**Background**

Chip makers who still run 150 mm wafers need to remove particles from both faces between process steps. They want a single-wafer scrubber that uses ultrapure water without chemicals, and takes and returns dry wafers in open cassettes.

The maker builds semiconductor equipment. It has machining, sheet-metal, welding, plastics and clean-assembly shops, and outside suppliers of castings, mouldings, ceramics, extrusions, coatings, circuit boards and standard motion and fluid parts.

**Goals**

- Clean both faces of 80 wafers an hour, with about 60 s of washing and drying for each face.
- Run for an hour without an operator.
- Return wafers dry, device face up.
- When holding or carrying a wafer, touch its device face only within 4 mm of the edge.
- Let the user set the brush force up to 1.5 N, in steps of 0.1 N.

**Constraints**

- Volume: 40 machines a year.
- Wafers: 150 mm diameter, 0.675 mm thick, with one 57.5 mm flat.
- Cassettes: 25 slots at 4.76 mm pitch, the first 14.53 mm above the seat, located by a 6.35 mm H-bar. Wafers lie level, device face up.
- Space with doors shut: 1.8 m wide, 1.6 m deep, 2.0 m high.
- Dry mass: at most 900 kg. The raised floor carries 2 kN under any one foot.
- Supplies: three-phase 200 V at 30 A; water at 0.25 MPa; nitrogen at 0.3 MPa; air at 0.5 MPa; vacuum at -80 kPa. Drains and exhaust leave separately through the floor.
- Surroundings: clean room, 20 to 25 °C.
- Where cassettes are loaded, driven parts keep the 25 mm finger gap of ISO 13854.

**Design reasoning**

## What 80 wafers an hour asks for

One wafer must leave every 45 s, yet each face needs 60 s. Allowing 15 s for the exchange, a station handles 3600/75 = 48 wafers an hour. So each face needs two stations, four in all.

An hour's run is 80 wafers. Three cassettes hold 75, so I use four.

The back is cleaned first, with the device face down. The wafer is then turned over, so the device face is cleaned last.

| Choice | Alternative | Why it loses | Chosen |
|---|---|---|---|
| Station layout | All in one line | Four 381 mm plates and a 290 mm reverser take 1814 mm, before any cassettes | Two rows facing a corridor |
| Transfer | Arm on a fixed base | It must reach 538 mm. With equal links its elbow stands 269 mm out and cannot cross a 440 mm corridor | Two sliding hands on a travelling, turning head |
| Holding for the back | Vacuum chuck | Its 80 mm face would touch devices | Edge chuck |
| Holding for the device face | Edge chuck | Pins stand 3.3 mm above the wafer, so the brush must turn back before the rim | Vacuum chuck on the cleaned back |
| Brush lift | Air cylinder | It must balance an arm of about 17 N to leave 1 N on the wafer | Screw lift, with the sponge as the spring |

## One track for both robots

Four cassettes at 240 mm pitch span 720 mm. I place the spindles so that their extreme x positions, 190 and 910, also span 720 mm. One design of track and lift then serves both the indexer and the transfer robot, which have one each.

A 16 mm lead screw moves the table at 700 mm/s with 2625 rpm, within the servo's 3000. The 0.64 N m servo gives 2π × 0.64/0.016 = 251 N before losses.

The lift's 135 mm stroke covers the cassette's 24 × 4.76 = 114 mm. The index blade is 1.8 mm thick with its foil. Between wafers there is 4.76 - 0.675 = 4.09 mm, which leaves 1.1 mm above and below. I choose alumina because it is about five times as stiff as aluminium at equal thickness.

## Holding a wafer that has a flat

The flat spans 2 × asin(28.75/75) = 45°. Four pins and two fingers stand 60° apart, so the flat can miss only one seat and five still carry the wafer.

Each finger spring gives about 4.4 N on a 17.2 mm lever. At the jaw, 24.9 mm from the pivot, that is 3 N. Air opens the fingers from below through a ring that does not spin.

I set the top speed at 4000 rpm. The flat shifts the wafer's centre of mass by 0.9 mm. A 28 g wafer lying another 0.2 mm off centre then pulls with 0.028 × 0.0011 × 419² = 5.4 N. On the edge chuck the pins take this. The vacuum chuck's two ring grooves cover 729 mm² and hold with 58 N at -80 kPa, less what the spindle's gland leaks, so the wet wafer needs a friction coefficient above 5.4/58 = 0.09, to be proved by a spin test.

The reverser's jaw is shut by a spring and opened by air, so lost air does not release the wafer.

## Setting 1 N of brush force

I assume the wet sponge yields at 0.75 N/mm. The lowest arm position presses it in by 2.7 mm, which gives 2 N. A 0.01 mm motor step changes the force by 0.0075 N.

A second arm carries a nitrogen-driven water jet and an ultrasonic nozzle. Both arms swing through the wafer's centre.

## Keeping water off the drives

The drives hang under the station plate, except the brush's spin motor, which sits in a can on its arm. The basin lies on top. Shafts, rods and nozzles pass through collars that stand 12 mm above the basin's floor and are clamped shut or closed by an O-ring or wipers. A sliding cup catches the spray, and a shroud leads its air down to the drain.

Each row drains into one pipe. The exhaust's standpipe rises 43.5 mm above the pipe's floor, so water leaves by its own ducts. Two fan filter units send clean air down past the wafers.

## Making 40 a year

Forty machines need 160 stations, 80 of each kind. I avoid injection moulds and castings, and use stock sections, sheet and machined blanks.

| Pieces | Material | Process | What it asks of the shape |
|---|---|---|---|
| Main frames | S235 tube, mostly 40 × 40 × 4 | Saw, drill, weld, powder coat | Square ends |
| Hood frames | 304 tube, mostly 20 × 20 × 2 | Saw, drill, weld, polish | Square ends, screws reached from outside |
| Covers, fascias, booths | 304 sheet | Laser, bend, polish | Inside bend radius equal to the thickness |
| Station plates, robot beds and slides | 6061-T6 | Mill | Radiused inside corners |
| Spindles | 316 | Turn, passivate | Stepped seats, each inner ring with its own shoulder |
| Chucks, pins, fingers, hand seats | PEEK | Turn or mill | Slots a cutter can reach |
| Basin floors; walls and shrouds | PP | Mill; bend hot and weld | One strip with one seam |
| Splash cups; cassette deck | PVC | Turn; mill | Round profile; four nests cut in one set-up |
| Nozzles | PTFE | Turn, drill | Straight bores |
| Index blade | Alumina | Press, mill green, fire | Flat, with a shallow vacuum groove closed by foil |

I buy the motors, screws, rails, bearings, cylinders, sponges, valves, meters, filters, computer and drives.

## Order of assembly

1. Weld, coat and join the frames. Slide the computer shelf in through the empty process frame.
2. Fit the electrics, pans, drain pipes, fluid panels and cassette mappers.
3. Lower in the robots, then the stations and reverser, each built on the bench.
4. Fit the hood frames, deck, windows, upper doors and filters.
5. Fit the ledges and console, then lay the hoses and cables.
6. Hang the lower doors and fit the covers.

## Check against the brief

- **80 wafers an hour: to be tested.** Stations allow 96. Ten hand reaches per wafer at 1.6 s take 16 s of the 45 s; lifts, turns and travel must fit in the rest.
- **An hour unattended: met.** 100 wafers last 75 min at 80 an hour.
- **Dry and clean wafers: to be tested.** One blade carries both dirty and clean wafers, and the vacuum chuck touches the cleaned back. If the blade proves to leave too many particles, the indexer needs a second one; if the chuck does, a way to clean it between wafers has to be worked out.
- **Device face up on return: met.** Each wafer is turned twice.
- **Device face touched within 4 mm: met.** With the wafer pushed to one side, the hand's ledge reaches 3.2 mm in, and the pins of the edge chuck and reverser at most 3.3 mm.
- **Brush force: to be tested.** It depends on the sponge's stiffness and wear. Wear of 0.13 mm shifts it by a whole 0.1 N step, so a way to reset the brush's height has to be worked out.
- **Wafers and cassettes: met in pockets and nests, open at the blade.** Pockets are 150.4 mm; the H-bar has 0.25 mm play in its groove. The blade's 1.1 mm gaps must still be set against the slots' tolerance and its own tilt.
- **Space: met.** 1633 of 1800 wide, 1402 of 1600 deep over the stop button and isolator handle, 1803 of 2000 mm high.
- **Mass: met by estimate, 750 of 900 kg.** **Foot load: to be tested.** At 900 kg, four feet would average 2.2 kN; my eight average 1.1 kN, but the sharing needs weighing.
- **Electrical supply: met.** In the busiest phase, the servos and fans draw 1800/(√3 × 200) + 440/200 = 7.4 A at unity power factor, or 15 A if doubled for losses and power factor. A protector holds computer, 24 V supply and service socket to 10 A, which makes 25 of the 30 A.
- **Water, nitrogen, air, vacuum: to be tested** at full flow.
- **Separate drains and exhaust: met.** Each row has two ducts for water and another for air.
- **Clean room, 20 to 25 °C: to be tested.** Belts, ball screws and rails run inside the machine, so particles must be counted at the wafer.
- **40 machines a year: not costed.** No piece that we make needs an injection mould or a casting.
- **25 mm finger gap: missed.** The deck keeps 25.5 mm from the blade's slide, but wafers in a cassette stand only 7.5 mm from it, and the mapping heads rise 6 mm from their other side. The loading side is open, and its high beam does not see a hand at the deck. The indexer's front window has no switch, so I hold it with socket screws that need a key: with thumb screws, anyone could take it off by hand and reach the moving blade. Before release the loading side needs a light curtain that stops the indexer and mappers alone, or each cassette change would halt the washing. Still to be worked out are the curtain's distance, from the measured stopping times of indexer and mappers, and a stop circuit for both, the mappers' air included, apart from the common one. The model has no such curtain.

Other limits, and what stays open:

- The hand's prongs pass the edge chuck's pins with 1.4 mm to spare and the reverser's with 1.2 mm, so teaching must be careful, and the slides' sideways play is yet to be summed against these gaps.
- At x 910 the turning hand motors would reach x 1104, past the right wall at 1100, so the controller turns the head only at 900 or less, where at least 6 mm remain.
- A 50 N push on an open rear door puts 50 × 533/30 = 890 N on its stop, and on a wide front door 50 × 405/30 = 675 N. Someone leaning there could break the door loose, so safe stops are missed here: before release these four doors need check straps that tighten ahead of their stops. Still to be worked out are the straps' length, anchors that take their pull, and a fold that keeps them out of the open booth behind a shut door. The model has no straps. The narrow door puts 50 × 245/30 = 408 N on its stop, whose strength I have yet to calculate.
- Some lines run close to cut shelf edges, so the shop deburrs the shelves before fitting them.

design.py (build123d, millimetres) builds the pieces and their assembly, and ends with product, the parts list, where each made piece names the folder of its shop programs. Its other words: bodies: what moves as one, the first standing still; joins: how the copies of a body hold; joints: a tree, each at 0 in the pose drawn; stops: copies that meet at the end of a range; couples: gears, screws, belts and cables; followers: pushed along until they touch; springs: their two ends; order: each copy with the way it comes from, and how far; show: about six seconds of the product at work; yearly: how many are made in a year; spec: the ratings, loads, sizes and flows of such a product; drives: what moves each axis; tools: tool points with their payload; harnesses: wires and cables with their ends, holds and runs, cut to length. Part 1 of 11:

FILE: design.py
"""Four-station spin scrubber for 150 mm wafers: indexer at the left, process section at the right.

Cabinet pieces are drawn from the seam between the two sections (x 0), the frames' front face (y 0) and the floor;
the pieces of a module are drawn from that module's datum, which its heading names.
"""

import math
from collections import defaultdict
from contextlib import contextmanager
from dataclasses import dataclass, replace

from build123d import *


# ======================================== Modelling helpers ========================================

UP, DOWN, RIGHT, LEFT, BACK, FRONT = (0, 0, 1), (0, 0, -1), (1, 0, 0), (-1, 0, 0), (0, 1, 0), (0, -1, 0)
ADD, CUT = Mode.ADD, Mode.SUBTRACT
BOTH = (-1, 1)
PITCH = {2.5: 0.45, 3: 0.5, 4: 0.7, 5: 0.8, 6: 1, 8: 1.25, 10: 1.5, 12: 1.75, 16: 2}  # ISO metric coarse
CLEARANCE = {2.5: 2.9, 3: 3.4, 4: 4.5, 5: 5.5, 6: 6.6, 8: 9}
CAP_HEAD = {2.5: 4.5, 3: 5.5, 4: 7, 5: 8.5, 6: 10, 8: 13}  # ISO 4762
HEX_KEY = {2.5: 2, 3: 2.5, 4: 3, 5: 4, 6: 5, 8: 6}
SCREW_STANDARD = {"Cap": "ISO4762", "Button": "ISO7380", "Set": "ISO4026"}


def on(point=(0, 0, 0), up=UP, turn=0):
    """A place whose z axis points along up; on an upright face its y axis points to the roof."""
    across = Vector(UP).cross(Vector(up))
    return Location(Plane(point, across if across.length > 1e-6 else RIGHT, up)) * Rot(0, 0, turn)


def polar(radius, angle):
    return radius * math.cos(math.radians(angle)), radius * math.sin(math.radians(angle))


def about(middle, size):
    return middle - size / 2, middle + size / 2


def grid(us, vs):
    return [(u, v) for u in us for v in vs]


def spot(axis, level, uv):
    """The point at that level along the axis; uv are the other two coordinates, in the order x, y, z."""
    k = "xyz".index(axis)
    return (*uv[:k], level, *uv[k:])


def square_to(axis, level):
    return {"x": Plane.YZ.offset(level), "y": Plane.XZ.offset(-level), "z": Plane.XY.offset(level)}[axis]


def prism(axis, span, outline, mode=ADD):
    """Sketches an outline of (u, v) or (u, v, corner radius) and extrudes it over the span."""
    plane = square_to(axis, min(span))
    with BuildSketch(plane) as sketch:
        Polygon(*[p[:2] for p in outline], align=None)
        for radius in {p[2] for p in outline if len(p) > 2 and p[2]}:
            corners = [p[:2] for p in outline if p[2:] == (radius,)]
            fillet([v for v in sketch.vertices() if any(math.dist((v.X, v.Y), c) < 1e-4 for c in corners)], radius)
    extrude(sketch.sketch, max(span) - min(span), dir=spot(axis, 1, (0, 0)), mode=mode)


def rectangle(us, vs, r=0):
    (u0, u1), (v0, v1) = sorted(us), sorted(vs)
    return [(u0, v0, r), (u1, v0, r), (u1, v1, r), (u0, v1, r)]


def block(xs, ys, zs, mode=ADD, r=0, axis="z"):
    """A block between limits; r rounds its edges along the axis."""
    limits = [xs, ys, zs]
    if r:
        span = limits.pop("xyz".index(axis))
        prism(axis, span, rectangle(*limits, r), mode)
    else:
        with Locations(tuple(min(s) for s in limits)):
            Box(*(max(s) - min(s) for s in limits), align=Align.MIN, mode=mode)


def rounds(d, span, points=((0, 0),), mode=ADD, axis="z"):
    """Round bosses over the span, one at each point."""
    with Locations(*[on(spot(axis, sum(span) / 2, p), spot(axis, 1, (0, 0))) for p in points]):
        Cylinder(d / 2, max(span) - min(span), mode=mode)


def holes(d, span, points=((0, 0),), axis="z"):
    rounds(d, span, points, CUT, axis)


def pads(size, r, span, points, mode=ADD, axis="z"):
    """A pattern of rectangles with round corners: keys, windows, vent slots."""
    with BuildSketch(square_to(axis, min(span))) as sketch:
        with Locations(*points):
            RectangleRounded(*size, r) if r else Rectangle(*size)
    extrude(sketch.sketch, max(span) - min(span), dir=spot(axis, 1, (0, 0)), mode=mode)


def hexagon(flats, span, at=(0, 0), mode=ADD, axis="z"):
    corners = [polar(flats / math.sqrt(3), 60 * k) for k in range(6)]
    prism(axis, span, [(at[0] + u, at[1] + v) for u, v in corners], mode)


def turned(profile, place=Location(), mode=ADD):
    """Revolves a closed profile of (diameter, z) about the z axis of the place."""
    with BuildSketch(Plane(place * Plane.XZ.location)) as sketch:
        Polygon(*[(d / 2, z) for d, z in profile], align=None)
    revolve(sketch.sketch, Axis.Z.located(place), mode=mode)


def stud(d, shoulder, tip, pitch=None):
    """The profile of a threaded end, from its chamfered tip through the relief to the shoulder."""
    pitch = pitch or PITCH[d]
    step, root = math.copysign(pitch, shoulder - tip), round(d - 1.4 * pitch, 1)
    return [(root, tip), (d, tip + 0.7 * step), (d, shoulder - 2 * step), (root, shoulder - 2 * step), (root, shoulder)]


def inside_radii(builder, axis, r):
    """Gives every inside corner that runs along the axis the radius that an end mill leaves."""
    part, corners = builder.part, []
    for edge in part.edges().filter_by(Axis((0, 0, 0), spot(axis, 1, (0, 0)))):
        normals = [face.normal_at(edge @ 0.5) for face in part.faces() if edge in face.edges()]
        one, other = normals[0], normals[-1]
        if one.dot(other) < 0.999 and part.is_inside(edge @ 0.5 + (one - other).normalized() * 0.05):
            corners.append(edge)
    fillet(corners, r)


def folded(axis, span, path, t, mode=ADD):
    """Sheet bent along the axis. The path is one face; the metal lies to its left; the inside radius is t."""
    ways = [(Vector(*b) - Vector(*a)).normalized() for a, b in zip(path, path[1:])]
    near, far = [], []
    for point, before, after in zip(path, [ways[0], *ways], [*ways, ways[-1]]):
        other = Vector(*point) + Vector(UP).cross(before + after) * (t / (1 + before.dot(after)))
        bend = before.cross(after).Z
        near.append((*point, 0 if abs(bend) < 1e-6 else 2 * t if bend > 0 else t))
        far.append((other.X, other.Y, 0 if abs(bend) < 1e-6 else t if bend > 0 else 2 * t))
    prism(axis, span, near + far[::-1], mode)


@dataclass(frozen=True)
class Screws:
    """A pattern of like screws: where the heads sit, and the grip from there to the tapped piece."""

    head: str
    d: float
    length: float
    grip: float
    seats: tuple

    def at(self, *places):
        return replace(self, seats=tuple(place * seat for place in places for seat in self.seats))

    def seen_from(self, place):
        return self.at(place.inverse())

    def threads(self, depth):
        return [thread(False, self.d, (s * Pos(0, 0, -self.grip)).position, (s * Pos(0, 0, -self.grip - depth)).position) for s in self.seats]


def screws(d, length, grip, up, level, points, head="Cap"):
    """Screws whose heads sit at that level and look along up."""
    axis = "xyz"[[abs(c) for c in up].index(1)]
    return Screws(head, d, length, grip, tuple(on(spot(axis, level, p), up) for p in points))


def drill(pattern, d, top, bottom):
    if pattern.seats:
        with Locations(*[seat * Pos(0, 0, (top + bottom) / 2) for seat in pattern.seats]):
            Cylinder(d / 2, top - bottom, mode=CUT)


def clear(*patterns, sink=0):
    """Clearance holes; sink is the depth of the counterbore over the seat."""
    for p in patterns:
        drill(p, CLEARANCE[p.d], 0, -p.grip)
        if sink:
            drill(p, CAP_HEAD[p.d] + 1, sink, 0)


def tap(*patterns, depth=None):
    """Tapped holes, plain at the major diameter, two pitches deeper than the screw goes."""
    for p in patterns:
        drill(p, p.d, -p.grip, -p.grip - depth if depth else -p.length - 2 * PITCH[p.d])


def slots(pattern, width, top, bottom, turn=0):
    """Slots for the screws of a motor that is drawn back to tension its belt."""
    with BuildSketch(*[Plane(seat * Pos(0, 0, top)) for seat in pattern.seats]) as sketch:
        SlotCenterToCenter(2 * BELT_TAKE_UP, width, rotation=turn)
    extrude(sketch.sketch, bottom - top, mode=CUT)


def set_screw_holes(*patterns):
    for p in patterns:
        drill(p, p.d, 4, -p.length - 1)


def thread(male, d, start, end, pitch=None):
    """A listed thread between two points, or between two heights on the z axis."""
    ends = [[0, 0, e] if isinstance(e, (int, float)) else [round(c, 3) for c in e] for e in (start, end)]
    return {"male": male, "d": d, "pitch": pitch or PITCH[d], "from": ends[0], "to": ends[1]}


@dataclass(frozen=True)
class Port:
    """Where a hose or cable meets a piece: its plug ("fitting" for a hose, "lead" for the unit's own wires), its foot and its way out."""

    by: str
    at: tuple
    out: tuple
    hose: float = 0
    turn: float = 0
    proud: float = 7  # from the foot to the mouth
    pitch: float = 0  # of a row of terminals

    @property
    def foot(self):
        return on(self.at, self.out, self.turn)


def fitting(hose, at, out, proud=9):
    return Port("fitting", at, out, hose, proud=proud)


def lead(at, out):
    return Port("lead", at, out, proud=0)


def terminal(at, out, by="screw", pitch=2.5, turn=0):
    """The cable is led in, and then joined to the unit's terminals."""
    return Port(by, at, out, turn=turn, proud=0, pitch=pitch)


ROUND_SOCKETS = {"M8": 8, "M12": 12, "M17": 17}
FLAT_SOCKETS = {"JST XH": (2.5, 5, 5.8), "Micro-Fit": (3, 4, 8), "Mini-Fit": (4.2, 2, 11), "pluggable 5.08": (5.08, 2, 9), "D-sub": (1.4, 6, 9)}  # pitch, ends, height
PIECES, PORTS = {}, {}
TIE_BRIDGES = defaultdict(list)  # by piece: where a cable tie passes through it


def sockets(name):
    """Draws the hose fittings and the sockets of a bought unit."""
    for port in PORTS[name].values():
        family, _, pins = port.by.rpartition(" ")
        round_d, top = port.hose + 3.5 if port.hose else ROUND_SOCKETS.get(family or pins), port.proud
        if round_d and top:
            bore, floor = (port.hose, 1) if port.hose else (round_d - 2, top - 1.5)
            turned([(0, -2), (round_d, -2), (round_d, top), (bore, top), (bore, floor), (0, floor)], port.foot)
            if port.hose == FEEDER_D:  # the nut clamps a feeder on this nose
                turned([(FEEDER_BORE - 1.5, floor), (FEEDER_BORE, floor), (FEEDER_BORE, top), (FEEDER_BORE - 1.5, top)], port.foot)
        elif family in FLAT_SOCKETS and top:
            pitch, ends, height = FLAT_SOCKETS[family]
            width = pitch * int(pins.split("x")[-1]) + ends
            with Locations(port.foot * Pos(0, 0, top / 2)):
                Box(width, height, top)
                Box(width - 1.6, height - 1.6, top, mode=CUT)
                if family == "Mini-Fit":
                    Box(width, 0.8, top)  # wall between its two rows


def tie_slots(name, thickness):
    """A slot on each side of every bridge; the bundle lies along the bridge's x."""
    with BuildSketch(*[Plane(bridge) for bridge in TIE_BRIDGES[name]]) as sketch:
        with Locations((0, -4.5), (0, 4.5)):
            SlotOverall(11, 5)
    extrude(sketch.sketch, -thickness, mode=CUT)


FRAME_TAPS, FRAME_HOLES = [], []  # screw patterns that end in, and that pass through, welded tubes


def made(name, stuff, ports=None, **more):
    """Enters a piece that the shop makes in the parts list."""
    PORTS[name] = ports
    PIECES[name] = {"folder": name.lower().replace(" ", "_"), "material": stuff[0], "finish": stuff[1], **more}
    return lambda function: function


def bought(name, sold_as, stuff, grams=None, ports=None, **more):
    """Enters a bought piece in the parts list."""
    PORTS[name] = ports
    PIECES[name] = {"bought": sold_as, "material": stuff[0], "finish": stuff[1], **({"grams": grams} if grams else {}), **more}
    return lambda function: function


# ======================================== Sizes ========================================

# ---- Materials and finishes
CREAM_STEEL = ("mild steel S235", "#e4dfc0 paint")
CREAM_SHEET = ("steel DC01", "#e0d9b0 paint")
MIRROR = ("stainless steel 304", "polished stainless steel")
STAINLESS = ("stainless steel 304", "stainless steel")
MAGNETIC_STEEL = ("stainless steel 430", "stainless steel")
WET_STEEL = ("stainless steel 316", "stainless steel")
HARD_STEEL = ("bearing steel", "ground steel")
ALLOY, ANODISED = ("aluminium 6061-T6", "aluminium"), ("aluminium 6061-T6", "anodised aluminium")
GREY_PVC = ("PVC", "#7d8084 plastic")
DARK_PVC = ("PVC", "#2b2e33 plastic")
GREY_PP, IVORY_PP = ("PP", "#7d8084 plastic"), ("PP", "#f1eee0 plastic")
AMBER_PVC = ("PVC", "clear #c49a12 plastic")
CLEAR_PVC = ("PVC", "clear")
PEEK = ("PEEK", "#e6dcc3 plastic")
PTFE = ("PTFE", "white plastic")
ACETAL = ("acetal (POM)", "white plastic")
BLACK_PLASTIC = ("PA6", "black plastic")
BLACK_CASE = ("aluminium", "black paint")
BRONZE = ("sintered bronze", "bronze")
RUBBER = ("rubber", "black rubber")
FKM = ("rubber FKM", "black rubber")
PFA = ("PFA", "white plastic")

# ---- Main sizes
PROCESS_W, INDEXER_W, DEPTH, HEIGHT = 1100, 510, 1300, 1800
SILL_Z = 1090
FRAME_Z = 110  # underside of the frames
TUBE, TUBE_WALL = 40, 4
BEAM_Z = (865, 985)  # front beam; the station plates lie on it
PLATE_T = 12
STATION_Z = BEAM_Z[1] + PLATE_T
SHEET = 1.5
PRESS = 0.02  # interference of a pressed ring or pin
CORRIDOR_Y = DEPTH / 2
STATION_XS, STATION_Y = (190, 865), 250
WAFER_D = 150  # SEMI M1
# The hands' seats are a SEMI wafer pocket. The edge chucks hold the wafer on four pins and two fingers, so that water runs off and the hand passes;
# the vacuum chuck is smaller than the wafer, so that the hand's prongs and the back rinse pass it.
WAFER_MATES = {"Edge chuck": "wafer pocket 150", "Hand seat": "wafer pocket 150", "Vacuum chuck": "wafer chuck 150"}
POCKET_D, LEDGE_D = WAFER_D + 0.4, WAFER_D - 6
PFA_D, AIR_D, PILOT_D = 6.35, 6, 4  # hoses for water and nitrogen, for air and vacuum, for cylinders
MILL_R = 3.5  # inside corners
EDGE_BREAK = 0.3  # on cut edges that a hand meets
BELT_TAKE_UP = 1  # each way
CASSETTE_PITCH = 240
CASSETTE_YS = [CORRIDOR_Y + (k - 1.5) * CASSETTE_PITCH for k in range(4)]
HALF_TURN = Pos(PROCESS_W, DEPTH) * Rot(0, 0, 180)  # the rear row is the front row turned round
ROWS = (Location(), HALF_TURN)
STATIONS = [row * Pos(x, STATION_Y, STATION_Z) for row in ROWS for x in STATION_XS]

# ---- Bought drives: flange on z = 0, shaft toward +z
SERVO_SIDE, SERVO_PILOT, SERVO_SHAFT, SERVO_EAR = 60, 50, 14, 7.5
SERVO_SCREWS = screws(5, 16, SERVO_EAR, DOWN, -SERVO_EAR, [polar(35, 45 + 90 * k) for k in range(4)])
COUPLING_Z = (17, 57)  # above the servo's flange
COUPLING_CLAMP_Y, COUPLING_CLAMP_ZS = 11, (COUPLING_Z[0] + 6, COUPLING_Z[1] - 6)  # its own screws
STEPPER_SIDE, STEPPER_PILOT = 42, 22  # NEMA 17
STEPPER_HOLES = [(-15.5, -15.5), (15.5, 15.5)]
MOTOR_WALL = 6
STEPPER_SCREWS = screws(3, 10, MOTOR_WALL, UP, MOTOR_WALL, STEPPER_HOLES)
STEPPER_TAPS = STEPPER_SCREWS.at(Location(), Rot(0, 0, 90))
GEARED_SHAFT, GEARED_SHAFT_L, GEARED_L, MOTOR_BORE = 10, 25, 70, 6  # hollow shaft
BALL_SCREW_D, NUT_NOSE, NUT_NOSE_L, NUT_BODY_L = 10, 16, 10, 16  # miniature ball nut with an M16 x 1 nose
# compact air cylinders by bore: side, length less stroke, hole pitch, screw, rod, rod's stand-out, rod's thread
CYLINDER = {16: (29, 35, 18, 4, 8, 4.5, 4)}
RETURN_SPRING = (6, 15)  # N, with the rod of a compact cylinder in and out
# round air cylinder ISO 6432, bore 16: thread at both ends and its lengths, length less stroke, rod, rod's thread from the shoulder
ROUND_THREAD, ROUND_NOSE, ROUND_TAIL, ROUND_L, ROUND_ROD, ROUND_ROD_END = 16, 17, 12, 52, 6, (22, 38)
# profile rails by size: rail height, head seat, screw, carriage top, its gap, width, length
RAIL = {12: (8, 3.5, 3, 13, 3, 27, 35), 15: (15, 9.7, 4, 28, 4.3, 34, 61)}
CARRIAGE_HOLES = {12: grid(about(0, 15), about(0, 20)), 15: grid(about(0, 26), about(0, 26))}


def cylinder_holes(bore):
    return [(s * CYLINDER[bore][2] / 2,) * 2 for s in BOTH]


def rail_screws(size, xs):
    return screws(RAIL[size][2], {12: 8, 15: 16}[size], RAIL[size][1], UP, RAIL[size][1], [(x, 0) for x in xs])


# ---- Spin station: from the spindle's axis on top of the base plate; the corridor lies toward +y
SEAT_Z = 118  # underside of the wafer
STATION_X, STATION_BACK, STATION_FRONT = (-168, 213), 197, -240
PLATE_SCREW_YS = (-225, 190)
STATION_SCREWS = screws(5, 12, 6, UP, -6, [(0, PLATE_SCREW_YS[0]), *grid((-120, 120), PLATE_SCREW_YS[1:])])
BASIN_X, BASIN_Y, BASIN_FLOOR, BASIN_WALL, BASIN_RIM, COLLAR_Z = STATION_X, (-197, 185.5), 8, 5, 88, 20
SLOT_W, SLOT_Z = 180, (93, 137)  # the hand's way in
DRAIN_AT, DRAIN_D, DRAIN_WALL, DRAIN_L = (-115, 130), 48, 3.5, 252  # pipe 40
SUMP_D, SUMP_Z, COLLAR_WALL = 76, 5, 4
SHROUD_R, SHROUD_NECK, SHROUD_BEND, SHROUD_FLARE, SHROUD_T, SHROUD_TOP = 142, 26, 13, 73, 3, 84  # radii of its inner face
DRAIN_R = math.hypot(*DRAIN_AT)
SHROUD_SEAM = about(DRAIN_R - 12, 0.5)

HOUSING_D, HOUSING_TOP, LANTERN_D, SPIN_MOTOR_Z = 58, 70, 84, -85
SPINDLE_NOSE, SPINDLE_TOP, BEARING_D, BEARING_ZS = 26, 88, 42, (0, 50)
SPINDLE_D, BEARING_W, UPPER_SEAT_D, UPPER_BEARING_W = 20, 12, 25, 9  # a 6004 below, a 6905 above
GLAND_D, GLAND_BORE, GLAND_Z, SPINDLE_BORE, VACUUM_D = 44, 17, (-26, -10), 6.5, 4  # the vacuum enters the spindle under its nut
GLAND_PRESS, GLAND_PLAY = 0.05, 0.12  # pressed in, the gland still runs 0.07 clear
VACUUM_Z = sum(GLAND_Z) / 2
GLAND_VENT_AT, GLAND_VENT_D = (-15, 0), 3  # between the gland's two grooves
CHUCK_RING_D, CHUCK_RING_Z = 23, (74.5, 77.2)  # groove for an O-ring 23 x 2
HOUSING_RING_D, HOUSING_RING_Z, HOUSING_PLAY = 55, (13, 15.7), 0.2  # groove for an O-ring 55 x 2, which the basin's collar squeezes by a fifth
RING_LEAD_IN, RING_LEAD_ANGLE = 3, 18  # ISO 3601-2
SPIN_MOTOR = Pos(0, 0, SPIN_MOTOR_Z) * Rot(0, 0, 180)
SPIN_SCREWS = replace(SERVO_SCREWS, length=90, grip=SERVO_EAR - SPIN_MOTOR_Z - PLATE_T)  # through servo and housing into the plate
CHUCK_D, CHUCK_Z, CHUCK_HUB = 172, (88, 98), 66
PIN_D, PIN_TIP, PIN_NECK = 10, 4, 3.5
PIN_R = (POCKET_D + PIN_TIP) / 2
PIN_H = SEAT_Z - CHUCK_Z[1]
CHUCK_PINS = [polar(PIN_R, a) for a in (60, 120, 240, 300)]
CHUCK_SCREWS = screws(4, 12, 5, UP, SPINDLE_TOP + 5, [(0, -8), (0, 8)])
VACUUM_CHUCK_D, VACUUM_RINGS = 80, (35, 23)  # it passes between the hand's prongs
FINGER_W, FINGER_PIVOT, FINGER_TAIL, FINGER_TAIL_Z, SPRING_R, SPRING_Z = 8, (PIN_R, 93), 50, (76, 82), 60, (80, 94)
EAR_W, EAR_ROOT, FINGER_PIN_D = 24, 68, 3
JAW_OVERTRAVEL = 1.5  # an empty finger shuts so far inside the wafer's rim
JAW_NOTCH, JAW_TILT, JAW_LEDGE, JAW_LIP = (WAFER_D / 2 - JAW_OVERTRAVEL, SEAT_Z - 0.1), 18, 2, 3  # a square notch, leaning inward
RELEASE_AT, RELEASE_RING_Z, RELEASE_RIM, RELEASE_STROKE = (0, 58), (61, 67), 70.5, 10

CUP_D, CUP_MOUTH, CUP_Z, CUP_STROKE = 280, 236, (78, 133), 50
CUP_RODS, CUP_ROD_D, CUP_CYLINDER_AT = [(-100, -80), (100, -80)], 12, (0, -80)
CUP_BUSH_D, CUP_BUSH_Z, CUP_DRIP = 18, (-36, 14), 3
WIPER_SEATS, WIPER_W, WIPER_LIP = {CUP_ROD_D: 20, ROUND_ROD: 19}, 4, 2  # by rod
CUP_CYLINDER = on((*CUP_CYLINDER_AT, -PLATE_T - ROUND_L - CUP_STROKE), DOWN)
YOKE_Z = about(CUP_CYLINDER.position.Z - ROUND_ROD_END[1] + 6, 12)
SHUTTER_AT, SHUTTER_Z, SHUTTER_STROKE = (0, 158), (90, 140), 50
ROD_NUT_TOP = ROUND_ROD_END[0] + 4 - PLATE_T  # of a plain cylinder that is drawn in
SHUTTER_ROD_EXTRA, RELEASE_ROD_EXTRA = SHUTTER_Z[0] - SHUTTER_STROKE - ROD_NUT_TOP, RELEASE_RING_Z[0] - ROD_NUT_TOP  # longer rods
YOKE_SCREWS = screws(6, 20, 12, DOWN, YOKE_Z[0], CUP_RODS)

BRUSH_REACH, BRUSH_ANGLE, JET_REACH, JET_ANGLE, ARM_LIFT = 240, 42, 200, 60, 25  # the angles lead from the parking place to the wafer's centre
BRUSH_PIVOT, JET_PIVOT = polar(BRUSH_REACH, -BRUSH_ANGLE), polar(JET_REACH, 90 - JET_ANGLE)
POT_AT, POT_D = (BRUSH_PIVOT[0] - BRUSH_REACH, BRUSH_PIVOT[1]), 44
PIVOT_D, COLUMN_D, COLUMN_THREAD, COLUMN_TOP, BUSH_D, BUSH_L = 16, 30, 24, 75, 23, 60
SADDLE_Z, SADDLE_T = -60, 10  # top of a lowered saddle
SWING_MOTOR = Pos(0, 0, SADDLE_Z - MOTOR_WALL)
PIVOT_FOOT, CABLE_BORE = SADDLE_Z + 2, 8  # the brush motor's cable twists freely in the pivot shaft
PIVOT_SET_SCREW = screws(4, 4, 0, RIGHT, PIVOT_D / 2, [(0, SADDLE_Z + 11)], "Set")
BRUSH_LIFT_AT, BRUSH_ROD_Z = (0, 52), -105  # from the pivot
BRUSH_ROD_SCREW = screws(6, 20, SADDLE_T, DOWN, BRUSH_ROD_Z - SADDLE_T, [BRUSH_LIFT_AT])
CAN_D, CAN_Z, CAN_SEAT = 50, (70, 143), 100
ARM_W, ARM_Z, ARM_FLOOR = 36, (143, 171), 151
CAN_SET_SCREW = screws(5, 16, 0, LEFT, -23, [(0, 92)], "Set")
ARM_SCREWS = screws(3, 35, ARM_Z[1] + SHEET - ARM_Z[0], UP, ARM_Z[1] + SHEET, [(0, -22), (0, 22)])
ARM_TIP_SCREW = screws(3, 8, SHEET, UP, ARM_Z[1] + SHEET, [(-BRUSH_REACH - 22, 0)], "Button")
BRUSH_MOTOR_SCREWS = screws(2.5, 10, 8, UP, 8, [(-11.5, -11.5), (11.5, 11.5)])  # NEMA 11
BRUSH_D, BRUSH_Z, HOLDER_TOP = 24, (SEAT_Z - 2, 134), 141
# The lift's depth sets the brush's force: the wet sponge gives 0.75 N a mm, from nothing at a lift of 2.7 to 2 N at the end of the stroke.
BRUSH_AT_WORK = 1.3  # 1 N
BRUSH_PULLEY_D = 12.73  # GT2, 20 teeth
JET_SCREW_AT, JET_RODS, JET_ROD_D, JET_FOOT_Z = (-50, 0), [(-50, -32), (-50, 32)], 10, (-97, -91)  # from the pivot
JET_FOOT_SCREWS = screws(5, 16, MOTOR_WALL, DOWN, JET_FOOT_Z[0], JET_RODS)
JET_ARM_W, JET_ARM_Z, NOZZLE_TIP, NOZZLE_TOP = 20, (225, 255), 140, 265  # lowered
NOZZLE_MIX_Z, NOZZLE_FORK, NOZZLE_FEED_L, NOZZLE_THREAD = NOZZLE_TOP + 2, 15, 36, 8  # two slanted feeds meet
NOZZLE_FEEDS = {name: Pos(0, 0, NOZZLE_MIX_Z) * Rot(s * NOZZLE_FORK, 0, 0) for name, s in zip(("gas", "water"), BOTH)}
JET_SET_SCREW = screws(5, 6, 0, BACK, 13, [(0, 238)], "Set")
SONIC_Y = -140
SONIC_INLET = (-25, SONIC_Y, 226)
SONIC_TOP = Vector(-28, SONIC_Y + 4, 208)
SONIC_AXIS = on(SONIC_TOP, SONIC_TOP - Vector(0, -JET_REACH, SEAT_Z))  # the ultrasonic jet lands under the jet nozzle, and sweeps the same arc through the wafer's centre
SONIC_SCREW = screws(5, 12, 4, LEFT, -JET_ARM_W / 2 - 4, [(SONIC_Y, 243)])
RINSE_R, RINSE_ANGLES, RINSE_Z, RINSE_DIP = 162, (152, 208), 150, 10
RINSE_POSTS = [Rot(0, 0, a) * Pos(RINSE_R, 0) for a in RINSE_ANGLES]
BACK_RINSE_AT, BACK_RINSE_TOP = polar(60, 220), 88  # in the rear row, under the wafer and the hand
STAND_AT, STAND_D, STAND_BORE, STAND_Z = (194, 45), 20, 16, (-60, 370)
FEED_THREAD, FEED_BORE, FEED_TIP = 12, 4, -32  # rinse nozzles and brush pot are fed through the plate
FEED_NOSE, CONNECTOR_END, POT_ORIFICE = 7, -47, 0.8

BOOTH_X, BOOTH_Y, BOOTH_TOP = (BASIN_X[0] + BASIN_WALL + 1, BASIN_X[1] - BASIN_WALL - 1), (-186, 180), 675  # it stands inside the basin
BOOTH_FOOT, BOOTH_ARCH = 30, 40
TIE_Z = (1560, 1580)  # bar of the hood behind the booths, above the floor
BOOTH_WINDOW_X, BOOTH_WINDOWS = (-130, 190), [(200, 555), (590, 655)]
BOOTH_PANE_T = 3
BOOTH_PANE_Y = BOOTH_Y[1] - SHEET - BOOTH_PANE_T
PANE_SCREW_XS = (-135, 195)
BOOTH_SCREWS = screws(4, 10, BOOTH_PANE_T + SHEET, FRONT, BOOTH_PANE_Y, grid(PANE_SCREW_XS, [sum(TIE_Z) / 2 - STATION_Z]), "Button")
BRUSH_LIFT_SIDE, BRUSH_LIFT_L, BRUSH_LIFT_EAR, BRUSH_ROD_D = 35, 62, 4, 10
BRUSH_LIFT = on((*BRUSH_LIFT_AT, -PLATE_T), DOWN)
BRUSH_LIFT_SCREWS = screws(4, 12, BRUSH_LIFT_EAR, UP, BRUSH_LIFT_EAR, grid(about(0, 48), [0]))
JET_ROD_SEATS = [(JET_PIVOT[0] + x, JET_PIVOT[1] + y) for x, y in JET_RODS]


# ---- Track and lift, alike for both robots: from the middle of the bed's top; travel along x
WORKING_TRAVEL, OVERTRAVEL = 720, 4  # tracks, hands and blade go on so far past their last working place
TRAVEL, TRACK_LEAD = WORKING_TRAVEL + 2 * OVERTRAVEL, 16
BED_X, BED_W, BED_T, BED_RAIL_YS = (-440, 470), 180, 15, (-45, 45)
BED_SCREWS = screws(6, 16, 8, UP, -7, grid((-400, 400), BED_RAIL_YS))
TRACK_RAIL_L, TRACK_RAILS = 870, [Pos(0, y) for y in (-70, 70)]
TRACK_RAIL_SCREWS = rail_screws(15, (-420, -120, 120, 420))
TRACK_CARRIAGES = [Pos(x, 0) * rail for rail in TRACK_RAILS for x in (-40, 40)]
TRACK_AXIS_Z, TRACK_THREAD, TRACK_NUT_X = 25, (-355, 445), (35, 55)
TRACK_MOTOR = on((BED_X[0] - 10, 0, TRACK_AXIS_Z), RIGHT, -90)
SUPPORT_XS = (TRACK_THREAD[0] - 12.5, TRACK_THREAD[1] + 10)  # BK12 and BF12
SUPPORT_SCREWS = screws(6, 45, 33, UP, 33, [(0, -23), (0, 23)])
MOTOR_PLATE_SCREWS = screws(6, 25, 10, LEFT, BED_X[0] - 10, grid((-42, 42), [-BED_T / 2]))
TRACK_NUT_SCREWS = screws(4, 20, 10, RIGHT, TRACK_NUT_X[1] + 10, [(y, TRACK_AXIS_Z + z) for y, z in (polar(21, 30), polar(21, 210))])
TABLE_X, TABLE_TOP, TABLE_TUNNEL = (-72, 90), 58, 47
TABLE_SCREWS = screws(4, 16, 12, UP, RAIL[15][3] + 12, grid((-53, -27, 27, 53), (-83, 83)))
TRACK_NUT_D, TRACK_NUT_ENDS, DAMPER_BORE = 32, (TRACK_NUT_X[1] - 28, TRACK_NUT_X[1] + 10), 17
DAMPER_FACES = [end + s * TRAVEL / 2 - x for end, s, x in zip(TRACK_NUT_ENDS, BOTH, SUPPORT_XS)]  # from each support's middle
LIFT_STROKE, LIFT_LEAD = 135, 4
COLUMN_X, COLUMN_W, LIFT_TOP = (75, 90), 110, 313
LIFT_RAIL_Y, LIFT_RAIL_L, LIFT_SCREW_AT, LIFT_MOTOR_Z, LIFT_NUT_Z = -25, 210, (50, 28), 138, 163
LIFT_RAIL = on((COLUMN_X[0], LIFT_RAIL_Y, 203), LEFT, 90)
LIFT_RAIL_SCREWS = rail_screws(15, (-90, 0, 90))
LIFT_CARRIAGE = LIFT_RAIL * Pos(-70, 0)
SLIDER_X, SLIDER_Y, SLIDER_Z = (32, 47), (-50, 0), (TABLE_TOP, 325)
SLIDER_SCREWS = screws(4, 12, 8, UP, RAIL[15][3] + 8, CARRIAGE_HOLES[15][::3]).at(LIFT_CARRIAGE)
COLUMN_SCREWS = screws(6, 20, 5, DOWN, TABLE_TOP - 5, grid([sum(COLUMN_X) / 2], (-35, 35)))
CHAIN_Y, CHAIN_INSIDE, CHAIN_OUTSIDE, CHAIN_R, CHAIN_PITCH, CHAIN_LINKS, CHAIN_END, CHAIN_GRIP, CHAIN_SLIT = 120, (18, 37), (23, 48), 48, 31, 6, 30, 12, 15
CHAIN_TOP = 2 * CHAIN_R + CHAIN_OUTSIDE[0]
CHAIN_SCREWS = screws(4, 12, 2.5, UP, 2.5, grid([-CHAIN_END / 2], about(CHAIN_Y, 28)))
CHAIN_BRACKET_X, CHAIN_BRACKET_T, CHAIN_WINDOW_X, CHAIN_TIE_XS = (-160, 0), 2, -80, (-40, -144)
CHAIN_BRACKET_SCREWS = screws(4, 12, CHAIN_BRACKET_T, UP, TABLE_TOP + CHAIN_BRACKET_T, grid((-60, -10), [66]))
CHAIN_CHEEK = 6
CHAIN_END_SCREWS = screws(3, 10, CHAIN_BRACKET_T, UP, CHAIN_TOP + 1 + CHAIN_BRACKET_T, grid([-CHAIN_END / 2], about(CHAIN_Y, CHAIN_OUTSIDE[1] + CHAIN_CHEEK)))
HEAD_PLATE_T = 10
HEAD_HOLES = grid([sum(SLIDER_X) / 2], (-40, -10))

# ---- Robot heads: from the middle of the slide base's underside; reach along +y
SLIDE_T, SLIDE_AXIS_Z, SLIDE_WALL_TOP, SLIDE_LEAD, SLIDE_COVER_T = 6, 30, 52, 20, 1
RUNNER_L, RUNNER_Z = 30, (SLIDE_T + RAIL[12][3], SLIDE_T + RAIL[12][3] + 6)
HAND_STROKE, HAND_HOME = 300, -130
HAND_WAFER_Y = CORRIDOR_Y - STATION_Y - HAND_STROKE + OVERTRAVEL
HAND_WALLS, HAND_BASE_X, HAND_SCREW_X, HAND_RAIL_X, HAND_POST_X = (-155, 187.5), (-56, 56), 23, 42, (80, 88)
HAND_RAIL_L, HAND_RAIL_Y = 330, 20
HAND_RAIL_SCREWS = rail_screws(12, (-150, 0, 150))
HAND_T, HAND_ZS = 3, {1: 58, -1: 73}  # lower hand on the +x side
PRONG_X, PRONG_TIP = (45, 71), 66  # the prongs pass between the chuck's pins and its fingers
HAND_FORK = [(26, -108, 8), (26, -80, 8), (PRONG_X[0], -76, 6), (PRONG_X[0], PRONG_TIP, 3), (PRONG_X[1], PRONG_TIP, 3)]  # one half
HAND_SEAT_T, HAND_LEDGE_H, HAND_WEB_T, HAND_LEAD_IN = 6, 3, 2, 1.5
HAND_SEAT_SCREWS = screws(3, 8, HAND_T, DOWN, -HAND_T, [*grid((-64, 64), [58]), (0, -116)], "Button")
TURN_MOTOR_SIDE, TURN_MOTOR_L, TURN_BORE, TURN_FLANGE_D, TURN_FLANGE_H = 60, 85, 11, 40, HEAD_PLATE_T + 6
TURN_MOTOR_SCREWS = screws(4, 12, 5, UP, 5, grid(about(0, 50), about(0, 50)))
TURN_FLANGE_SCREWS = screws(4, 12, SLIDE_T, UP, SLIDE_T, [polar(13, 30 + 120 * k) for k in range(3)])
TURN_PLATE_SCREWS = screws(5, 16, 4, UP, 4, HEAD_HOLES)
BLADE_STROKE, BLADE_HOME, BLADE_WAFER_Y = 170, -64, 46
BLADE_WALLS, BLADE_BASE_X, BLADE_SCREW_X = (-89, 123.5), (-22, 50), 26
BLADE_RAIL_L, BLADE_RAIL_Y = 200, 21
BLADE_RAIL_SCREWS = rail_screws(12, (-87.5, 0, 87.5))
BLADE_BASE_SCREWS = screws(5, 16, SLIDE_T, UP, SLIDE_T, HEAD_HOLES)
BLADE_W, BLADE_T, BLADE_Z, FOIL_T, BLADE_PORT_Z = 40, 1.8, 101, 0.3, 85
BLADE_POST_Y = (BLADE_HOME + RUNNER_L / 2 - NUT_NOSE_L, BLADE_HOME + RUNNER_L / 2)
BLADE_FEED = (0, sum(BLADE_POST_Y) / 2)
BLADE_SCREWS = screws(3, 8, BLADE_T, UP, BLADE_Z + BLADE_T, grid((-5, 5), [sum(BLADE_POST_Y) / 2]), "Button")
BLADE_RUNNER_SCREWS = screws(3, 6, 3, UP, RUNNER_Z[0] + 3, grid((-10, 10), [BLADE_HOME - 7.5]))
PROCESS_MID_Z, INDEXER_MID_Z, INDEX_X = 640, 660, -150  # tops of the rails under the beds
TRANSFER_BED = Pos(PROCESS_W / 2, CORRIDOR_Y, PROCESS_MID_Z + BED_T)
INDEX_BED = Pos(INDEX_X, CORRIDOR_Y, INDEXER_MID_Z + BED_T) * Rot(0, 0, 90)
TRANSFER_RAISED = 63


def hand_runner_screws(side):
    return screws(3, 6, 3, UP, RUNNER_Z[0] + 3, grid([side * (HAND_RAIL_X + 10)], about(HAND_HOME, 15)))


def hand_screws(side):
    return screws(3, 10, HAND_T, UP, HAND_ZS[side] + HAND_T, grid([side * sum(HAND_POST_X) / 2], about(HAND_HOME, 20)))


def slide_cover_screws(x, walls):
    return screws(3, 6, SLIDE_COVER_T, UP, SLIDE_WALL_TOP + SLIDE_COVER_T, [(x, y + MOTOR_WALL / 2) for y in walls], "Button")


HAND_COVER_SCREWS, BLADE_COVER_SCREWS = slide_cover_screws(0, HAND_WALLS), slide_cover_screws(BLADE_SCREW_X, BLADE_WALLS)
HAND_RAILS = {side: Pos(side * HAND_RAIL_X, HAND_RAIL_Y, SLIDE_T) * Rot(0, 0, 90) for side in BOTH}
BLADE_RAIL = Pos(0, BLADE_RAIL_Y, SLIDE_T) * Rot(0, 0, 90)

# ---- Reverser: from the wafer's centre; it turns about y
REVERSER_H = SEAT_Z + 0.5  # over its base plate
REVERSER = Pos(PROCESS_W / 2, STATION_Y, STATION_Z + REVERSER_H)
REVERSER_SCREWS = STATION_SCREWS.at(Pos(0, 0, -REVERSER_H))
DRUM_R, DRUM_Y, DRUM_T = 105, (-198, -110), 3
DRUM_SCREWS = screws(4, 10, DRUM_T, FRONT, DRUM_Y[0], [(0, 42), (0, 84)], "Button")
PEDESTAL_Y, PEDESTAL_W = (-176, -152), 50
PEDESTAL_SCREWS = screws(6, 25, PLATE_T, DOWN, -REVERSER_H - PLATE_T, grid((-17, 17), [PEDESTAL_Y[1] - 7]))
FLIP_CENTRES, FLIP_PULLEY_D, FLIP_PITCH_LINE = 165, 28.65, 0.57  # HTD 5M, 18 teeth; the pitch line lies so far over their tips
FLIP_BELT_W, FLIP_BELT_BACK = 15, 1.7
FLIP_MOTOR = on((0, PEDESTAL_Y[0] + MOTOR_WALL + 3, -FLIP_CENTRES), FRONT)
FLIP_PULLEY_SCREW = screws(4, 6, 0, RIGHT, 10, [(0, 9)], "Set")  # sunk under the roots of the teeth
FLIP_HEAD_Y, FLIP_SHELF_END, FLIP_STROKE = (-150, -140), -100, 25
FLIP_HEAD_SCREW = screws(4, 8, 0, LEFT, -15, [(sum(FLIP_HEAD_Y) / 2, 0)], "Set")
FLIP_ARM_Z = (-PIN_H - 6.5, -PIN_H - 0.5)
FLIP_PINS = [polar(PIN_R, a) for a in (0, 70, 120, 250, 300)]
FLIP_ARM_SCREWS = screws(4, 12, 6, UP, FLIP_ARM_Z[1], [(-8, -110), (8, -110)])
FLIP_RAIL, FLIP_RAIL_L = on((0, FLIP_HEAD_Y[1], 55), BACK, 90), 64
FLIP_RAIL_SCREWS = rail_screws(12, (-25, 25))
FLIP_CARRIAGE = FLIP_RAIL * Pos(-10.5, 0)
FLIP_SLIDER_SCREWS = screws(3, 10, 7, UP, RAIL[12][3] + 7, CARRIAGE_HOLES[12][2:]).at(FLIP_CARRIAGE)
FLIP_CYLINDER_AT = (35, -122)
FLIP_CYLINDER_Z = -FLIP_ARM_Z[0] - CYLINDER[16][1] - FLIP_STROKE - CYLINDER[16][5]
FLIP_CYLINDER_SCREWS = screws(4, 16, 10, DOWN, FLIP_CYLINDER_Z - 10, cylinder_holes(16)).at(Pos(*FLIP_CYLINDER_AT))
FLIP_SEAT_D, FLIP_BEARING_W, FLIP_GLAND_L = 22, 6, 10  # two 6900 in one bore, the gland between them
FLIP_RING_ZS, FLIP_RING_GROOVE = (-2.7, 2.7), (12.5, 1.9)  # for two O-rings 10 x 1.5 in the gland
FLIP_RELIEF_D, FLIP_RELIEF = 18, 0.5  # the gland's faces touch the outer rings only
FLIP_SENSORS, FLIP_SENSOR_D = [(0, 0), (-35, -110)], 12  # under the wafer, and under the slider at both ends of the turn
FLIP_PORT_Y = PEDESTAL_Y[0] + FLIP_BEARING_W + FLIP_GLAND_L / 2  # air reaches the grip through the shaft
FLIP_LIP_Y = PEDESTAL_Y[0] + 2 * FLIP_BEARING_W + FLIP_GLAND_L
REVERSER_WAYS = [(-128, -180), (128, -180), (62, FLIP_PORT_Y)]  # for the door latches' cables and the air hose
FLIP_ROD_SCREW = screws(4, 16, 8, UP, 8 - FLIP_ARM_Z[0], [FLIP_CYLINDER_AT])


# ---- Frames and hoods
CAP_T, SILL_H, SILL_D = 6, 30, 50
POST_TOP = SILL_Z - SILL_H - CAP_T
BASE_Z, EDGE_YS, FOOT_YS = FRAME_Z + TUBE / 2, (TUBE / 2, DEPTH - TUBE / 2), (170, DEPTH - 170)
FLOOR_Z, SHELF_Z, LEDGE_Z, LEDGE_Y = FRAME_Z + TUBE, 440, (945, 1020), -50
FEET, FOOT_PAD_T = grid((90 - INDEXER_W, -90, 90, PROCESS_W - 90), FOOT_YS), 20
INNER_BEAM_Y = STATION_Y + BOOTH_Y[1] + TUBE / 2
BAR, BAR_WALL, POST_Y, INDEXER_HOOD_W, INDEXER_MULLION_X = 20, 2, 25, 460, -220
TIE_BAR_YS, TIE_BAR_Z = (280, 480, DEPTH - 480, DEPTH - 100), PROCESS_MID_Z - TUBE + BAR / 2  # hoses and cables are tied along these bars
HOSE_BAR_XS, HOSE_BAR_Y, HOSE_BAR_Z = [PROCESS_W - x - 35 for x in STATION_XS], (270, 1000), TIE_BAR_Z - BAR
BAR_YS = (POST_Y + BAR / 2, DEPTH - POST_Y - BAR / 2)
ROOF_T, LINTEL_Z, MULLION_XS = 2, 1682, (422, 678)
HOOD_TOP = HEIGHT - ROOF_T
TOP_BAR_Z = HOOD_TOP - BAR / 2
FINGER_ROOM = 25
DECK_X, DECK_T = (-505, -305), 10
POST_CAPS = [Pos(x + sx * TUBE / 2, y, POST_TOP) * Rot(0, 0, turn) for x0, x1 in ((0, PROCESS_W), (-INDEXER_W, 0))
             for x, sx, y, turn in ((x0, 1, EDGE_YS[0], 0), (x1, -1, EDGE_YS[0], 90), (x1, -1, EDGE_YS[1], 180), (x0, 1, EDGE_YS[1], 270))]
HOOD_SCREW = screws(6, 12, BAR_WALL, UP, CAP_T + BAR_WALL, [((SILL_D - TUBE) / 2,) * 2])  # inside the sill
SECTION_SCREWS = screws(6, 12, TUBE_WALL, RIGHT, TUBE_WALL, [*grid(EDGE_YS, [1025]), (CORRIDOR_Y, BASE_Z)])  # inside the tubes


@dataclass(frozen=True)
class Member:
    """A length of box tube (width, height, wall), and where its copies start."""

    section: tuple
    length: float
    way: tuple
    starts: list
    stuff: tuple = CREAM_STEEL


def upright(section, zs, points, stuff=CREAM_STEEL):
    return Member(section, zs[1] - zs[0], UP, [(x, y, zs[0]) for x, y in points], stuff)


def across(section, xs, points, stuff=CREAM_STEEL):
    return Member(section, xs[1] - xs[0], RIGHT, [(xs[0], y, z) for y, z in points], stuff)


def lengthwise(section, ys, points, stuff=CREAM_STEEL):
    return Member(section, ys[1] - ys[0], BACK, [(x, ys[0], z) for x, z in points], stuff)


SQUARE, THIN, SILL = (TUBE, TUBE, TUBE_WALL), (BAR, BAR, BAR_WALL), (SILL_D, SILL_H, BAR_WALL)
PROCESS_XS, INDEXER_XS = (TUBE / 2, PROCESS_W - TUBE / 2), (TUBE / 2 - INDEXER_W, -TUBE / 2)
PROCESS_SPAN, INDEXER_SPAN, SIDE_SPAN = (TUBE, PROCESS_W - TUBE), (TUBE - INDEXER_W, -TUBE), (TUBE, DEPTH - TUBE)
HOOD_XS, HOOD_SPAN, HOOD_SIDE_SPAN = (BAR / 2, PROCESS_W - BAR / 2), (BAR, PROCESS_W - BAR), (POST_Y + BAR, DEPTH - POST_Y - BAR)
CANOPY_XS, CANOPY_SPAN = (BAR / 2 - INDEXER_HOOD_W, -BAR / 2), (BAR - INDEXER_HOOD_W, -BAR)

PROCESS_FRAME = {
    "Process front post": upright(SQUARE, (FRAME_Z, POST_TOP), grid(PROCESS_XS, EDGE_YS[:1])),
    "Process side rail": lengthwise(SQUARE, SIDE_SPAN, grid(PROCESS_XS, (BASE_Z, PROCESS_MID_Z - TUBE / 2))),
    "Process rear post": upright(SQUARE, (FRAME_Z, POST_TOP), grid(PROCESS_XS, EDGE_YS[1:])),
    "Process base rail": across(SQUARE, PROCESS_SPAN, grid((*EDGE_YS, *FOOT_YS), [BASE_Z])),
    "Process beam": across((TUBE, BEAM_Z[1] - BEAM_Z[0], TUBE_WALL), PROCESS_SPAN, grid(EDGE_YS, [sum(BEAM_Z) / 2])),
    "Process top rail": lengthwise((BAR, TUBE, 3), SIDE_SPAN, grid(HOOD_XS, [BEAM_Z[1] - TUBE / 2])),
    "Process inner beam": across(SQUARE, HOOD_SPAN, grid((INNER_BEAM_Y, DEPTH - INNER_BEAM_Y), [BEAM_Z[1] - TUBE / 2])),
    "Process bed rail": across(SQUARE, PROCESS_SPAN, [(CORRIDOR_Y + y, PROCESS_MID_Z - TUBE / 2) for y in BED_RAIL_YS]),
    "Process tie bar": across(THIN, PROCESS_SPAN, grid(TIE_BAR_YS, [TIE_BAR_Z])),
    "Process hose bar": lengthwise(THIN, HOSE_BAR_Y, grid(HOSE_BAR_XS, [HOSE_BAR_Z])),
}
INDEXER_FRAME = {
    "Indexer front post": upright(SQUARE, (FRAME_Z, POST_TOP), grid(INDEXER_XS, EDGE_YS[:1])),
    "Indexer side rail": lengthwise(SQUARE, SIDE_SPAN, grid(INDEXER_XS, (BASE_Z, SHELF_Z - TUBE / 2))),
    "Indexer rear post": upright(SQUARE, (FRAME_Z, POST_TOP), grid(INDEXER_XS, EDGE_YS[1:])),
    "Indexer driver rail": lengthwise(SQUARE, SIDE_SPAN, [(INDEXER_XS[0], INDEXER_MID_Z - TUBE / 2)]),
    "Indexer cross rail": across(SQUARE, INDEXER_SPAN, grid((*EDGE_YS, *FOOT_YS), [BASE_Z]) + grid(EDGE_YS, [INDEXER_MID_Z - TUBE / 2])),
    "Indexer top rail": across(SQUARE, INDEXER_SPAN, grid(EDGE_YS, [LEDGE_Z[0]])),
    "Indexer bed rail": lengthwise(SQUARE, SIDE_SPAN, [(INDEX_X + y, INDEXER_MID_Z - TUBE / 2) for y in BED_RAIL_YS]),
    "Indexer strut": upright(SQUARE, (SHELF_Z, INDEXER_MID_Z - TUBE), [(INDEXER_XS[0], 1020)]),
}
PROCESS_HOOD = {
    "Hood sill": across(SILL, (0, PROCESS_W), grid((SILL_D / 2, DEPTH - SILL_D / 2), [SILL_Z - SILL_H / 2]), MIRROR),
    "Hood post": upright(THIN, (SILL_Z, HOOD_TOP), grid(HOOD_XS, BAR_YS), MIRROR),
    "Hood side bar": lengthwise(THIN, HOOD_SIDE_SPAN, grid(HOOD_XS, (sum(TIE_Z) / 2, TOP_BAR_Z)), MIRROR),
    "Hood lintel": across(THIN, HOOD_SPAN, grid(BAR_YS, (LINTEL_Z, TOP_BAR_Z)), MIRROR),
    "Hood mullion": upright(THIN, (SILL_Z, LINTEL_Z - BAR / 2), [*grid(MULLION_XS, BAR_YS[:1]), (PROCESS_W / 2, BAR_YS[1])], MIRROR),
    "Hood tie bar": across(THIN, HOOD_SPAN, grid(about(CORRIDOR_Y, DEPTH - 2 * (STATION_Y + BOOTH_Y[1]) - BAR), [sum(TIE_Z) / 2]), MIRROR),
}
INDEXER_HOOD = {
    "Canopy sill": across(SILL, (-INDEXER_W, 0), grid((SILL_D / 2, DEPTH - SILL_D / 2), [SILL_Z - SILL_H / 2]), MIRROR),
    "Loading sill": lengthwise((BAR, 2 * SILL_H, BAR_WALL), (SILL_D, DEPTH - SILL_D), [(BAR / 2 - INDEXER_W, SILL_Z - SILL_H)], MIRROR),
    "Deck bar": lengthwise(THIN, (SILL_D, DEPTH - SILL_D), [(DECK_X[1] - BAR / 2, SILL_Z - BAR / 2)], MIRROR),
    "Canopy post": upright(THIN, (SILL_Z, HOOD_TOP), grid(CANOPY_XS, BAR_YS), MIRROR),
    "Canopy side bar": lengthwise(THIN, HOOD_SIDE_SPAN, grid(CANOPY_XS, [TOP_BAR_Z]), MIRROR),
    "Canopy lintel": across(THIN, CANOPY_SPAN, grid(BAR_YS, (LINTEL_Z, TOP_BAR_Z)), MIRROR),
    "Canopy mullion": upright(THIN, (SILL_Z, LINTEL_Z - BAR / 2), grid([INDEXER_MULLION_X], BAR_YS), MIRROR),
}

# ---- Fascias, windows, covers
FASCIA_Y, FASCIA_LOW = POST_Y - SHEET, 1674
FASCIA_XS = [BAR / 2 + k * (PROCESS_W - BAR) / 4 for k in range(5)]
FASCIA_SCREWS = screws(4, 8, SHEET, FRONT, FASCIA_Y, grid(FASCIA_XS, [TOP_BAR_Z]) + grid(FASCIA_XS[1:-1], [LINTEL_Z]), "Button")
CANOPY_FASCIA_SCREWS = screws(4, 8, SHEET, FRONT, FASCIA_Y, grid((*CANOPY_XS, INDEXER_MULLION_X), (LINTEL_Z, TOP_BAR_Z)), "Button")
SIDE_FASCIA_SCREWS = screws(4, 8, ROOF_T, LEFT, -INDEXER_HOOD_W - ROOF_T, grid(BAR_YS, [LINTEL_Z + 30]), "Button")
MONITORS = [on((x, FASCIA_Y, 1735), FRONT) for x in (83, PROCESS_W - 83)]
MONITOR_SCREWS = screws(3, 6, 2, UP, 2, grid((-46, 46), (-24, 24)), "Button")
MONITOR_CUT, MONITOR_LAMP_X, MONITOR_LAMP_PITCH = (78, 52), 27, 17
WINDOW_T = 4
CANOPY_WINDOW_SCREWS = screws(4, 10, WINDOW_T, FRONT, POST_Y - WINDOW_T, grid(CANOPY_XS, (1104, 1380, 1658)) + grid([INDEXER_MULLION_X], (1104, 1658)), "Button")  # a fixed guard: it comes off with a key only
FILTERS, FILTER_SIZE = [Pos(x, CORRIDOR_Y, HOOD_TOP) for x in about(PROCESS_W / 2, PROCESS_W / 2)], (490, 1150, 105)
FILTER_SCREWS = screws(5, 25, ROOF_T, UP, ROOF_T, [(x, y - CORRIDOR_Y) for x, y in zip((-200, 200), BAR_YS)], "Button")  # through both walls of the lintel
ROOF_SCREWS = screws(4, 8, ROOF_T, UP, HEIGHT, grid(CANOPY_XS[1:], (300, DEPTH - 300)), "Button")
COVER_ZS = (200, 900)
RIGHT_COVER_SCREWS = screws(4, 8, SHEET, RIGHT, PROCESS_W + SHEET, grid(EDGE_YS, COVER_ZS), "Button")
WINDOW_ZS = (1130, 1750)
RIGHT_WINDOW_SCREWS = screws(4, 8, WINDOW_T, RIGHT, PROCESS_W + WINDOW_T, [*grid(BAR_YS, WINDOW_ZS), (CORRIDOR_Y, sum(TIE_Z) / 2)], "Button")
CANOPY_BACK_SCREWS = screws(4, 8, WINDOW_T, BACK, DEPTH - POST_Y + WINDOW_T, grid(CANOPY_XS, WINDOW_ZS), "Button")
REAR_COVER_SCREWS = screws(4, 8, SHEET, BACK, DEPTH + SHEET, grid(PROCESS_XS, COVER_ZS), "Button")
INDEXER_REAR_SCREWS = screws(4, 8, SHEET, BACK, DEPTH + SHEET, grid(INDEXER_XS, COVER_ZS), "Button")
LEFT_X = -INDEXER_W - 17
LEFT_COVER_SCREWS = screws(4, 8, SHEET, LEFT, -INDEXER_W - SHEET, grid((250, DEPTH - 250), (FRAME_Z + 10, SILL_Z - 2 * SILL_H + 10)), "Button")
TRIM_SCREWS = screws(5, 12, 6, LEFT, -INDEXER_W - 6, grid(EDGE_YS[:1], (300, 850)))
LEDGE_LIP = 12
PROCESS_LEDGE_SCREWS = screws(4, 8, SHEET, FRONT, -SHEET, grid((100, PROCESS_W / 2, PROCESS_W - 100), [LEDGE_Z[0] - 7.5]), "Button")
INDEXER_LEDGE_SCREWS = screws(4, 8, SHEET, FRONT, -SHEET, grid((80 - INDEXER_W, -80), [LEDGE_Z[0] - 7.5]), "Button")
BUTTON_Z, BUTTON_HOLE = 987, 22.3  # IEC 60947-5-1


def on_slope(x):
    rise = SILL_Z - SILL_H - LEDGE_Z[1]
    return on((x, LEDGE_Y / 2, LEDGE_Z[1] + rise / 2), (0, -rise, -LEDGE_Y))


PROCESS_BUTTONS = {"Emergency stop": 104, "White button": 548, "Yellow button": 985}
INDEXER_BUTTONS = {"Yellow button": -410}
READOUTS, READOUT_CUT = [on_slope(x) for x in (172, PROCESS_W - 172)], (34, 34)
LEDGE_SWITCHES, SWITCH_CUT = [on_slope(-295 + 31 * k) for k in range(4)], (15, 15)

# ---- Upper doors: from the middle of the frame's lower front edge
DOOR_Z, DOOR_H, DOOR_Y = 1097, 575, 11.5  # a push moves a door 3.5 toward its mullion
DOOR_LAYERS = (0, 3, 7, 9)  # frame, pane, backing
STILE_W, DOOR_RAIL_H, PIVOT_IN, LUG, DOOR_PIN = 34, 17, 7, 10, 6
LUG_L, TOP_LUG_L, TOP_LUG_W = 27, 74, 12
DOOR_STOP_R, BRACKET_FOOT_W, BRACKET_Z = (26, 34), 26, (FASCIA_LOW + 0.5, FASCIA_LOW + 10.5)  # 50 N on an open rear door put 890 N on nose and pin
